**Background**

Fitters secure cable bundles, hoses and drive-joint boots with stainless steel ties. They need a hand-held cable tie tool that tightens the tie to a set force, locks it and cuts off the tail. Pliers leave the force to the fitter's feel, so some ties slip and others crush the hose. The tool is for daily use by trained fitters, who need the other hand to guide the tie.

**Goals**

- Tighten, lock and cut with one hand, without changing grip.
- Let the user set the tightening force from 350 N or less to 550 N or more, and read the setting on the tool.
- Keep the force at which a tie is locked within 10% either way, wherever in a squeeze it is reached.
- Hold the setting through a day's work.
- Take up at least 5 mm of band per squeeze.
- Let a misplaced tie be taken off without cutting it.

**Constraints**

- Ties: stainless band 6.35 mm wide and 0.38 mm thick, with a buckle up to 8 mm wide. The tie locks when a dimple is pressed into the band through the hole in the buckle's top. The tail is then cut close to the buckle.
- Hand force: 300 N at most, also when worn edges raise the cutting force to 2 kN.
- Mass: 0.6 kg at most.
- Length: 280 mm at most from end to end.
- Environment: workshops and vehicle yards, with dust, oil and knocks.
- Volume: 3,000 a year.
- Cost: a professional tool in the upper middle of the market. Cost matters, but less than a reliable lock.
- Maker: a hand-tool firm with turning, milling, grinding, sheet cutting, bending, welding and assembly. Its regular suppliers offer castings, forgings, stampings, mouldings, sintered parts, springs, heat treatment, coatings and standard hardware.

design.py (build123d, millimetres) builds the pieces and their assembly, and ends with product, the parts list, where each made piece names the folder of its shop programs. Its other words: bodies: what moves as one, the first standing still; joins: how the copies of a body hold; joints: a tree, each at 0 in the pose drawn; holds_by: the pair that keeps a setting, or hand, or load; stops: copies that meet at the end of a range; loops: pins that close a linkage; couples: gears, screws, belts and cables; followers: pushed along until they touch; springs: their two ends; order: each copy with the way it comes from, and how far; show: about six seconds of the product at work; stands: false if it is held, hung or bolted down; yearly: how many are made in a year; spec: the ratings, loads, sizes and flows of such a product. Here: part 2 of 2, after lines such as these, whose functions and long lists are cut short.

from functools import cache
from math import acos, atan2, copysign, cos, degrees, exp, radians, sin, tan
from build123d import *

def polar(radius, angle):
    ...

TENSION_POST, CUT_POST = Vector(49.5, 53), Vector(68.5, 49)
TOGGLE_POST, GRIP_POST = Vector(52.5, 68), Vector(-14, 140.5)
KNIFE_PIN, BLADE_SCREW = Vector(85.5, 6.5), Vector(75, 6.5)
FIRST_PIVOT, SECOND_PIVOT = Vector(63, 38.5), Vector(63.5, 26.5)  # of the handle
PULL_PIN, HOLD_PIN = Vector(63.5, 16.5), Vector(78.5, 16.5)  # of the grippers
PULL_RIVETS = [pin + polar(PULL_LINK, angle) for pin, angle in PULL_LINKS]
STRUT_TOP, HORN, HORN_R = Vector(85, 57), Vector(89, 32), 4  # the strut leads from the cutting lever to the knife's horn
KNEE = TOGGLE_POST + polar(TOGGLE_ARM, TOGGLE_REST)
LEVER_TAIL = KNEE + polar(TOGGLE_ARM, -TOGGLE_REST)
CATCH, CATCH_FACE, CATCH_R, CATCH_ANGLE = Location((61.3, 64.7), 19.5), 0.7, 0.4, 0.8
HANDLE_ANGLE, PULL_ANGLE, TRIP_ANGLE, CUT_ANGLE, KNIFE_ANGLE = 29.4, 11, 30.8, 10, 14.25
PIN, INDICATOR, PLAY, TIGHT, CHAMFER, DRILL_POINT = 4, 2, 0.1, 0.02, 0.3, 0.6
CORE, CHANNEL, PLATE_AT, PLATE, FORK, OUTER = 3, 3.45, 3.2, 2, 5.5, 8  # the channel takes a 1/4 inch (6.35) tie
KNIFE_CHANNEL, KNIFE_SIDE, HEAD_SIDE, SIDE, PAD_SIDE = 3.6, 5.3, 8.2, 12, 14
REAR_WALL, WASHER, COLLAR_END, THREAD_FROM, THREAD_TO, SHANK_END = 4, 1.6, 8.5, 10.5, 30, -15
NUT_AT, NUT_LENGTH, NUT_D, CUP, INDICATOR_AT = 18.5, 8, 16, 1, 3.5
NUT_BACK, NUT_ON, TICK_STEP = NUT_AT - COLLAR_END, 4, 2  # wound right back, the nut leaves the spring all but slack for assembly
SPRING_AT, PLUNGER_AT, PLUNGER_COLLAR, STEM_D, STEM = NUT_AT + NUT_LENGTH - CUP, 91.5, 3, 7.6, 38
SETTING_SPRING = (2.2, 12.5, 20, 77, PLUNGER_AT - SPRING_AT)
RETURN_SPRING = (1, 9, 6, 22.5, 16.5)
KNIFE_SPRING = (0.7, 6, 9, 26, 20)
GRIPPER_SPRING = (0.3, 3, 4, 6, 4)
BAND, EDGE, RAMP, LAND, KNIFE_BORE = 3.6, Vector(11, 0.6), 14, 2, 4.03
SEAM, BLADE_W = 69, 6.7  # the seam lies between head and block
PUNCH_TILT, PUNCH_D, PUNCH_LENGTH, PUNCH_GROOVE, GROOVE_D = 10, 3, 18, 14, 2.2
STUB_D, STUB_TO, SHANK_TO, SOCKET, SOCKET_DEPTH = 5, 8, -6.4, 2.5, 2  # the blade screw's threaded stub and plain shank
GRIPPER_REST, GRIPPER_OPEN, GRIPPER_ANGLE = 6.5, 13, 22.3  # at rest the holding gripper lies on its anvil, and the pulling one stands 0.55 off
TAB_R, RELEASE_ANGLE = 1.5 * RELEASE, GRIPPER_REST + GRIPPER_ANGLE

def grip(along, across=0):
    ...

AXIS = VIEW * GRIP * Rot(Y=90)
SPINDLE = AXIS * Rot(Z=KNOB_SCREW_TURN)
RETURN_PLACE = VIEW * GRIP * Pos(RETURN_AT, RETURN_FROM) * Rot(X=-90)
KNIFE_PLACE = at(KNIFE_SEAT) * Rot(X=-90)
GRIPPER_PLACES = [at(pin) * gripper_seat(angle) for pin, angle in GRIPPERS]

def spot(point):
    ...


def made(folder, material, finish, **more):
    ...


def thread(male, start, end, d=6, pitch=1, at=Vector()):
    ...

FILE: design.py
def dowel(d, length):
    return {"bought": f"hardened dowel pin {d} m6 x {length}, steel, ISO 8734", "material": "hardened steel, 60 HRC", "finish": "ground steel", "grams": round(0.0062 * d * d * length, 2)}


def pivot(between, point):
    return {"between": between.split(", "), "at": spot(point), "axis": BEHIND}

def hinge(name, on, point, way=1, **more):
    return {"name": name, "type": "hinge", "on": on, "moves": name, "at": spot(point), "axis": [0, way, 0], **more}


def spring(copy, place, length, start, end):
    return {"copy": copy, "from": [start, list(place.position)], "to": [end, list((place * Pos(Z=length)).position)]}


def put(names, way=None, travel=30, **more):
    return {"put": names.split(", "), **({"from": way, "travel": travel} if way else {}), **more}


ALLOY, TOOL, TURNING, BLACK = "alloy steel 42CrMo4", "tool steel O1", "free-cutting steel 11SMnPb30", "blackened steel"
FRONT, BEHIND, AHEAD, ASTERN, ABOVE, BELOW = [0, -1, 0], [0, 1, 0], [1, 0, 0], [-1, 0, 0], [0, 0, 1], [0, 0, -1]
INWARD, OUTWARD = spot(grip(1) - grip(0)), spot(grip(0) - grip(1))
product = {
    "name": "Cable tie tensioning hand tool",
    "yearly": 3000,
    "pieces": {
        # Both halves have a wrinkled powder coat
        "Far housing": made("far_housing", "aluminium A380", "#2a282c paint"),
        "Near housing": made("near_housing", "aluminium A380", "#2a282c paint"),
        "Label": made("label", "PET", "#55565a plastic"),
        "Guide plate": made("guide_plate", "spring steel", BLACK),
        "Post": made("post", ALLOY, BLACK),
        "Pad post": made("pad_post", ALLOY, BLACK),
        "Head": made("head", ALLOY, BLACK, threads=[thread(False, CHANNEL, HEAD_SIDE, STUB_D, 0.8, BLADE_SCREW - KNIFE_PIN)]),
        "Fixed blade": made("blade", TOOL, "ground steel"),
        "Blade screw": made("blade_screw", ALLOY, BLACK, threads=[thread(True, BLADE_W - CHANNEL, STUB_TO, STUB_D, 0.8)]),
        "Knife": made("knife", TOOL, "nickel steel"),
        "Punch": made("punch", TOOL, "ground steel"),
        "Tension block": made("tension_block", ALLOY, BLACK),
        "Gripper": made("gripper", ALLOY, BLACK),
        "Gripper pin": made("gripper_pin", TOOL, "ground steel"),
        "Release lever": made("release_lever", "steel C45", BLACK),
        "Tension lever": made("tension_lever", ALLOY, BLACK),
        "Pull link": made("pull_link", ALLOY, BLACK),
        "Flush pin": made("flush_pin", "steel C45", "steel", set=True),
        "Trip lever": made("trip_lever", ALLOY, BLACK),
        "Cutting lever": made("cutting_lever", ALLOY, BLACK),
        "Strut": made("strut", ALLOY, BLACK),
        "Link pin": made("link_pin", "steel C45", "steel", set=True),
        "Toggle crank": made("toggle_crank", ALLOY, BLACK),
        "Toggle link": made("toggle_link", ALLOY, BLACK),
        "Handle": made("handle", ALLOY, BLACK),
        "Sleeve": made("sleeve", "TPE", "#1f4c9f plastic"),
        "Adjusting screw": made("adjusting_screw", TURNING, BLACK, threads=[thread(True, THREAD_FROM, THREAD_TO)]),
        "Adjusting nut": made("adjusting_nut", "brass C360", "brass", threads=[thread(False, 0, NUT_LENGTH - CUP)]),
        "Plunger": made("plunger", "aluminium 6061-T6", "aluminium"),
        "Push rod": made("push_rod", ALLOY, BLACK),
        "Knob": made("knob", "PA6-GF30", "black plastic"),
        "Setting spring": made("setting_spring", "spring steel", "steel"),
        "Return spring": made("return_spring", "spring steel", "steel"),
        "Knife spring": made("knife_spring", "spring steel", "steel"),
        "Gripper spring": made("gripper_spring", "spring steel", "steel"),
        # All screws go in with thread locker
        "Post screw": {"bought": "ISO10642 M4x10", "finish": BLACK},
        "Head screw": {"bought": "ISO4762 M4x8", "finish": BLACK},
        "Punch screw": {"bought": "ISO4762 M3x5", "finish": "zinc steel"},
        "Knob screw": {"bought": "ISO4026 M4x10", "finish": BLACK},
        "Thrust washer": {"bought": "ISO7089 M6"},
        "Nose pin": dowel(PIN, 16),
        "Strut pin": dowel(PIN, 10),
        "Indicator pin": dowel(INDICATOR, 8),
        "Handle pin": dowel(PIN, 16),
    },
    "bodies": {
        "frame": ["Far housing-1"],
        "tension lever": ["Tension lever-1"],
        "trip lever": ["Trip lever-1"],
        "handle": ["Handle-1", "Sleeve-1", "Handle pin-1", "Handle pin-2"],
        "handle link": ["Pull link-1", "Pull link-2", "Flush pin-1"],
        "block link": ["Pull link-3", "Pull link-4", "Flush pin-2"],
        "block": ["Tension block-1"],
        "pulling gripper": ["Gripper-1", "Gripper pin-1"],
        "holding gripper": ["Gripper-2", "Gripper pin-2", "Release lever-1"],
        "cutting lever": ["Cutting lever-1", "Cutting lever-2", "Link pin-3"],
        "strut": ["Strut-1", "Strut pin-1"],
        "knife": ["Knife-1", "Punch-1", "Punch screw-1"],
        "crank": ["Toggle crank-1"],
        "link": ["Toggle link-1", "Toggle link-2", "Link pin-1", "Link pin-2"],
        "plunger": ["Plunger-1", "Push rod-1"],
        "knob": ["Knob-1", "Knob screw-1", "Adjusting screw-1"],
        "nut": ["Adjusting nut-1", "Indicator pin-1"],
    },
    "joins": [
        ["Label-1", "Near housing-1", "glue"],  # its own adhesive back
        ["Sleeve-1", "Handle-1", "overmould"],
        ["Push rod-1", "Plunger-1", "press"],
        ["Indicator pin-1", "Adjusting nut-1", "press"],
        ["Guide plate-1", "Near housing-1", "glue"],  # the pockets' walls take the load
        ["Guide plate-2", "Far housing-1", "glue"],
        ["Nose pin-1", "Head-1", "press"],
        ["Strut pin-1", "Strut-1", "press"],
        *[[f"Handle pin-{n}", "Handle-1", "press"] for n in (1, 2)],
        *[[f"Link pin-{n}", f"Toggle link-{k}", "stake"] for n in (1, 2) for k in (1, 2)],
        *[["Link pin-3", f"Cutting lever-{k}", "stake"] for k in (1, 2)],
        *[[f"Flush pin-{(k + 1) // 2}", f"Pull link-{k}", "stake"] for k in (1, 2, 3, 4)],
    ],
    "joints": [
        # The hand works all three levers through the handle: the tension lever until the band is tight, then the trip lever, and in the handle's last third the cutting lever.
        hinge("tension lever", "frame", TENSION_POST, range=[0, PULL_ANGLE], after={"trip lever": 0, "cutting lever": CATCH_ANGLE}),
        hinge("trip lever", "frame", CUT_POST, -1, range=[0, TRIP_ANGLE], after={"tension lever": 0, "cutting lever": CUT_ANGLE}, holds_by=["Push rod-1", "Toggle crank-1"]),
        hinge("handle", "trip lever", FIRST_PIVOT, range=[0, 61.2]),
        hinge("handle link", "tension lever", PULL_RIVETS[0], -1, range=[-5.1, 18.2]),
        hinge("block link", "tension lever", PULL_RIVETS[1], -1, range=[0, 14.3]),
        {"name": "block", "type": "slide", "on": "frame", "moves": "block", "at": spot(PULL_PIN), "axis": [-1, 0, 0], "range": [0, 6]},
        # The band, which isn't drawn, lifts the grippers, and they rest on it
        hinge("pulling gripper", "block", PULL_PIN, range=[-GRIPPER_OPEN - GRIPPER_REST, GRIPPER_ANGLE - GRIPPER_OPEN]),
        hinge("holding gripper", "frame", HOLD_PIN, range=[0, RELEASE_ANGLE]),
        hinge("cutting lever", "frame", CUT_POST, range=[0, CUT_ANGLE], after={"tension lever": 0, "trip lever": 10}),
        hinge("strut", "cutting lever", STRUT_TOP, -1, range=[0, 21.8]),
        hinge("knife", "frame", KNIFE_PIN, range=[0, KNIFE_ANGLE]),
        hinge("crank", "frame", TOGGLE_POST, -1, range=[0, 57.2]),
        hinge("link", "crank", KNEE, range=[0, 93.6]),
        {"name": "plunger", "type": "slide", "on": "frame", "moves": "plunger", "at": spot(grip(PLUNGER_AT)), "axis": OUTWARD, "range": [0, 10.35]},  # free to turn too
        {"name": "knob", "type": "hinge", "on": "frame", "moves": "knob", "at": spot(grip(0)), "axis": OUTWARD, "range": [-360 * NUT_BACK, 360 * NUT_ON],
         "holds_by": ["Adjusting nut-1", "Adjusting screw-1"]},
        {"name": "nut", "type": "slide", "on": "frame", "moves": "nut", "at": spot(grip(NUT_AT)), "axis": INWARD, "range": [-NUT_BACK, NUT_ON]},
    ],
    "loops": [pivot("handle link, handle", SECOND_PIVOT), pivot("block link, pulling gripper", PULL_PIN), pivot("strut, knife", HORN), pivot("link, trip lever", LEVER_TAIL)],
    "couples": [{"follows": "nut", "drive": "knob", "ratio": 1 / 360, "between": ["Adjusting nut-1", "Adjusting screw-1"]}],
    "followers": [
        {"joint": "plunger", "between": ["Push rod-1", "Toggle crank-1"], "toward": -1},
        {"joint": "pulling gripper", "between": ["Gripper-1", "Head-1"], "toward": -1},
    ],
    "stops": [
        {"joint": "tension lever", "at": 0, "between": ["Tension block-1", "Head-1"]},
        {"joint": "tension lever", "at": PULL_ANGLE, "between": ["Handle-1", "Cutting lever-1"]},
        {"joint": "trip lever", "at": 0, "between": ["Trip lever-1", "Toggle crank-1"]},
        {"joint": "trip lever", "at": TRIP_ANGLE, "between": ["Handle-1", "Cutting lever-1"]},
        {"joint": "cutting lever", "at": CUT_ANGLE, "between": ["Cutting lever-1", "Pad post-1"]},
        {"joint": "cutting lever", "at": 0, "between": ["Knife-1", "Head-1"]},
        {"joint": "pulling gripper", "at": -GRIPPER_OPEN - GRIPPER_REST, "between": ["Gripper-1", "Tension block-1"]},
        {"joint": "holding gripper", "at": 0, "between": ["Gripper-2", "Fixed blade-1"]},
        {"joint": "holding gripper", "at": RELEASE_ANGLE, "between": ["Gripper-2", "Head-1"]},
        {"joint": "nut", "at": -NUT_BACK, "between": ["Adjusting nut-1", "Adjusting screw-1"]},
        {"joint": "nut", "at": NUT_ON, "between": ["Adjusting nut-1", "Far housing-1"]},
    ],
    "springs": [
        spring("Setting spring-1", AXIS * Pos(Z=SPRING_AT), SETTING_SPRING[-1], "nut", "plunger"),
        spring("Return spring-1", RETURN_PLACE, RETURN_SPRING[-1], "tension lever", "frame"),
        spring("Knife spring-1", KNIFE_PLACE, KNIFE_SPRING[-1], "frame", "strut"),
        spring("Gripper spring-1", GRIPPER_PLACES[0], GRIPPER_SPRING[-1], "pulling gripper", "block"),
        spring("Gripper spring-2", GRIPPER_PLACES[1], GRIPPER_SPRING[-1], "holding gripper", "frame"),
    ],

    "order": [
        {"group": "knife", "steps": [put("Knife-1"), put("Punch-1", spot(polar(1, PUNCH_TILT - 90))), put("Punch screw-1", FRONT), put("Strut-1", ABOVE), put("Strut pin-1", FRONT)]},
        {"group": "head", "steps": [put("Head-1"), put("Gripper spring-2", AHEAD), put("Gripper-2", AHEAD), put("Gripper pin-2", FRONT), put("Release lever-1", BEHIND), put("Fixed blade-1", BELOW),
                                    put("Blade screw-1", FRONT), put("@knife", AHEAD, 45), put("Nose pin-1", FRONT), put("Knife spring-1", ASTERN)]},
        {"group": "block", "steps": [put("Tension block-1"), put("Gripper spring-1", AHEAD), put("Gripper-1", AHEAD)]},
        {"group": "handle", "steps": [put("Handle-1"), put("Sleeve-1", in_place="poured")]},
        {"group": "toggle", "steps": [put("Toggle link-2"), put("Link pin-1, Link pin-2", FRONT), put("Trip lever-1", FRONT), put("Toggle crank-1", FRONT), put("Toggle link-1", FRONT)]},
        {"group": "puller", "steps": [put("Tension lever-1"), put("Flush pin-1, Flush pin-2", FRONT), put("Pull link-1, Pull link-3", FRONT), put("Pull link-2, Pull link-4", BEHIND),
                                      put("@block", BELOW), put("Gripper pin-1", FRONT)]},
        {"group": "linkage", "steps": [put("@puller"), put("@head", AHEAD, 45), put("Link pin-3", FRONT), put("Cutting lever-2", BEHIND), put("@toggle", FRONT), put("Cutting lever-1", FRONT),
                                       put("@handle", ASTERN, 60), put("Handle pin-1, Handle pin-2", FRONT)]},
        {"group": "spring unit", "steps": [put("Adjusting screw-1"), put("Thrust washer-1", OUTWARD), put("Adjusting nut-1", INWARD), put("Indicator pin-1", BEHIND), put("Setting spring-1", INWARD),
                                           put("Plunger-1", INWARD, 45), put("Push rod-1", INWARD)]},
        {"group": "cover", "steps": [put("Near housing-1"), put("Guide plate-1", BEHIND)]},
        put("Far housing-1"),
        put("Guide plate-2", FRONT),
        put("Pad post-1, Pad post-2, Post-1, Post-2", FRONT),
        put("Post screw-5, Post screw-6, Post screw-7, Post screw-8", BEHIND),
        put("@linkage", FRONT),
        put("Head screw-3, Head screw-4", BEHIND),
        put("Return spring-1", FRONT),
        put("@spring unit", FRONT),  # with its nut wound right back
        put("@cover", FRONT),
        put("Post screw-1, Post screw-2, Post screw-3, Post screw-4, Head screw-1, Head screw-2", FRONT),
        put("Knob-1", OUTWARD),
        put("Knob screw-1", list(Plane(SPINDLE).y_dir)),
        put("Label-1", FRONT),
    ],
    "show": [
        {"move": {"knob": 360}, "seconds": 0.8},
        *[{"move": {"tension lever": pull, "trip lever": trip, "cutting lever": cut}, "seconds": seconds} for pull, trip, cut, seconds in
          ((10.5, 0, 0, 0.7), (PULL_ANGLE, 0, CATCH_ANGLE, 0.1), (10.5, 0, 0, 0.1), (0, 0, 0, 0.6), (9, 0, 0, 0.6), (9, 3, 0, 0.3), (9, 14.2, CUT_ANGLE, 0.9), (9, 3, 0, 0.5), (0, 0, 0, 0.5))],
        *[{"move": {"holding gripper": angle}, "seconds": 0.4} for angle in (RELEASE_ANGLE, 0)],
    ],
    "stands": False,
    "spec": {
        "size": [212, 32, 181],
        "grams": 540,
        "work": [{"drive": "handle", "by": "hand", "out": "block", "travel": 5, "newtons": 550},
                 {"drive": "cutting lever", "by": "hand", "out": "knife", "travel": 8, "newtons": 2000 * EDGE.X},
                 {"drive": "knob", "by": "finger", "out": "nut", "travel": NUT_BACK + NUT_ON, "newtons": 170}],
        "loads": [{"joint": "handle", "newtons": 300}],
    },
}
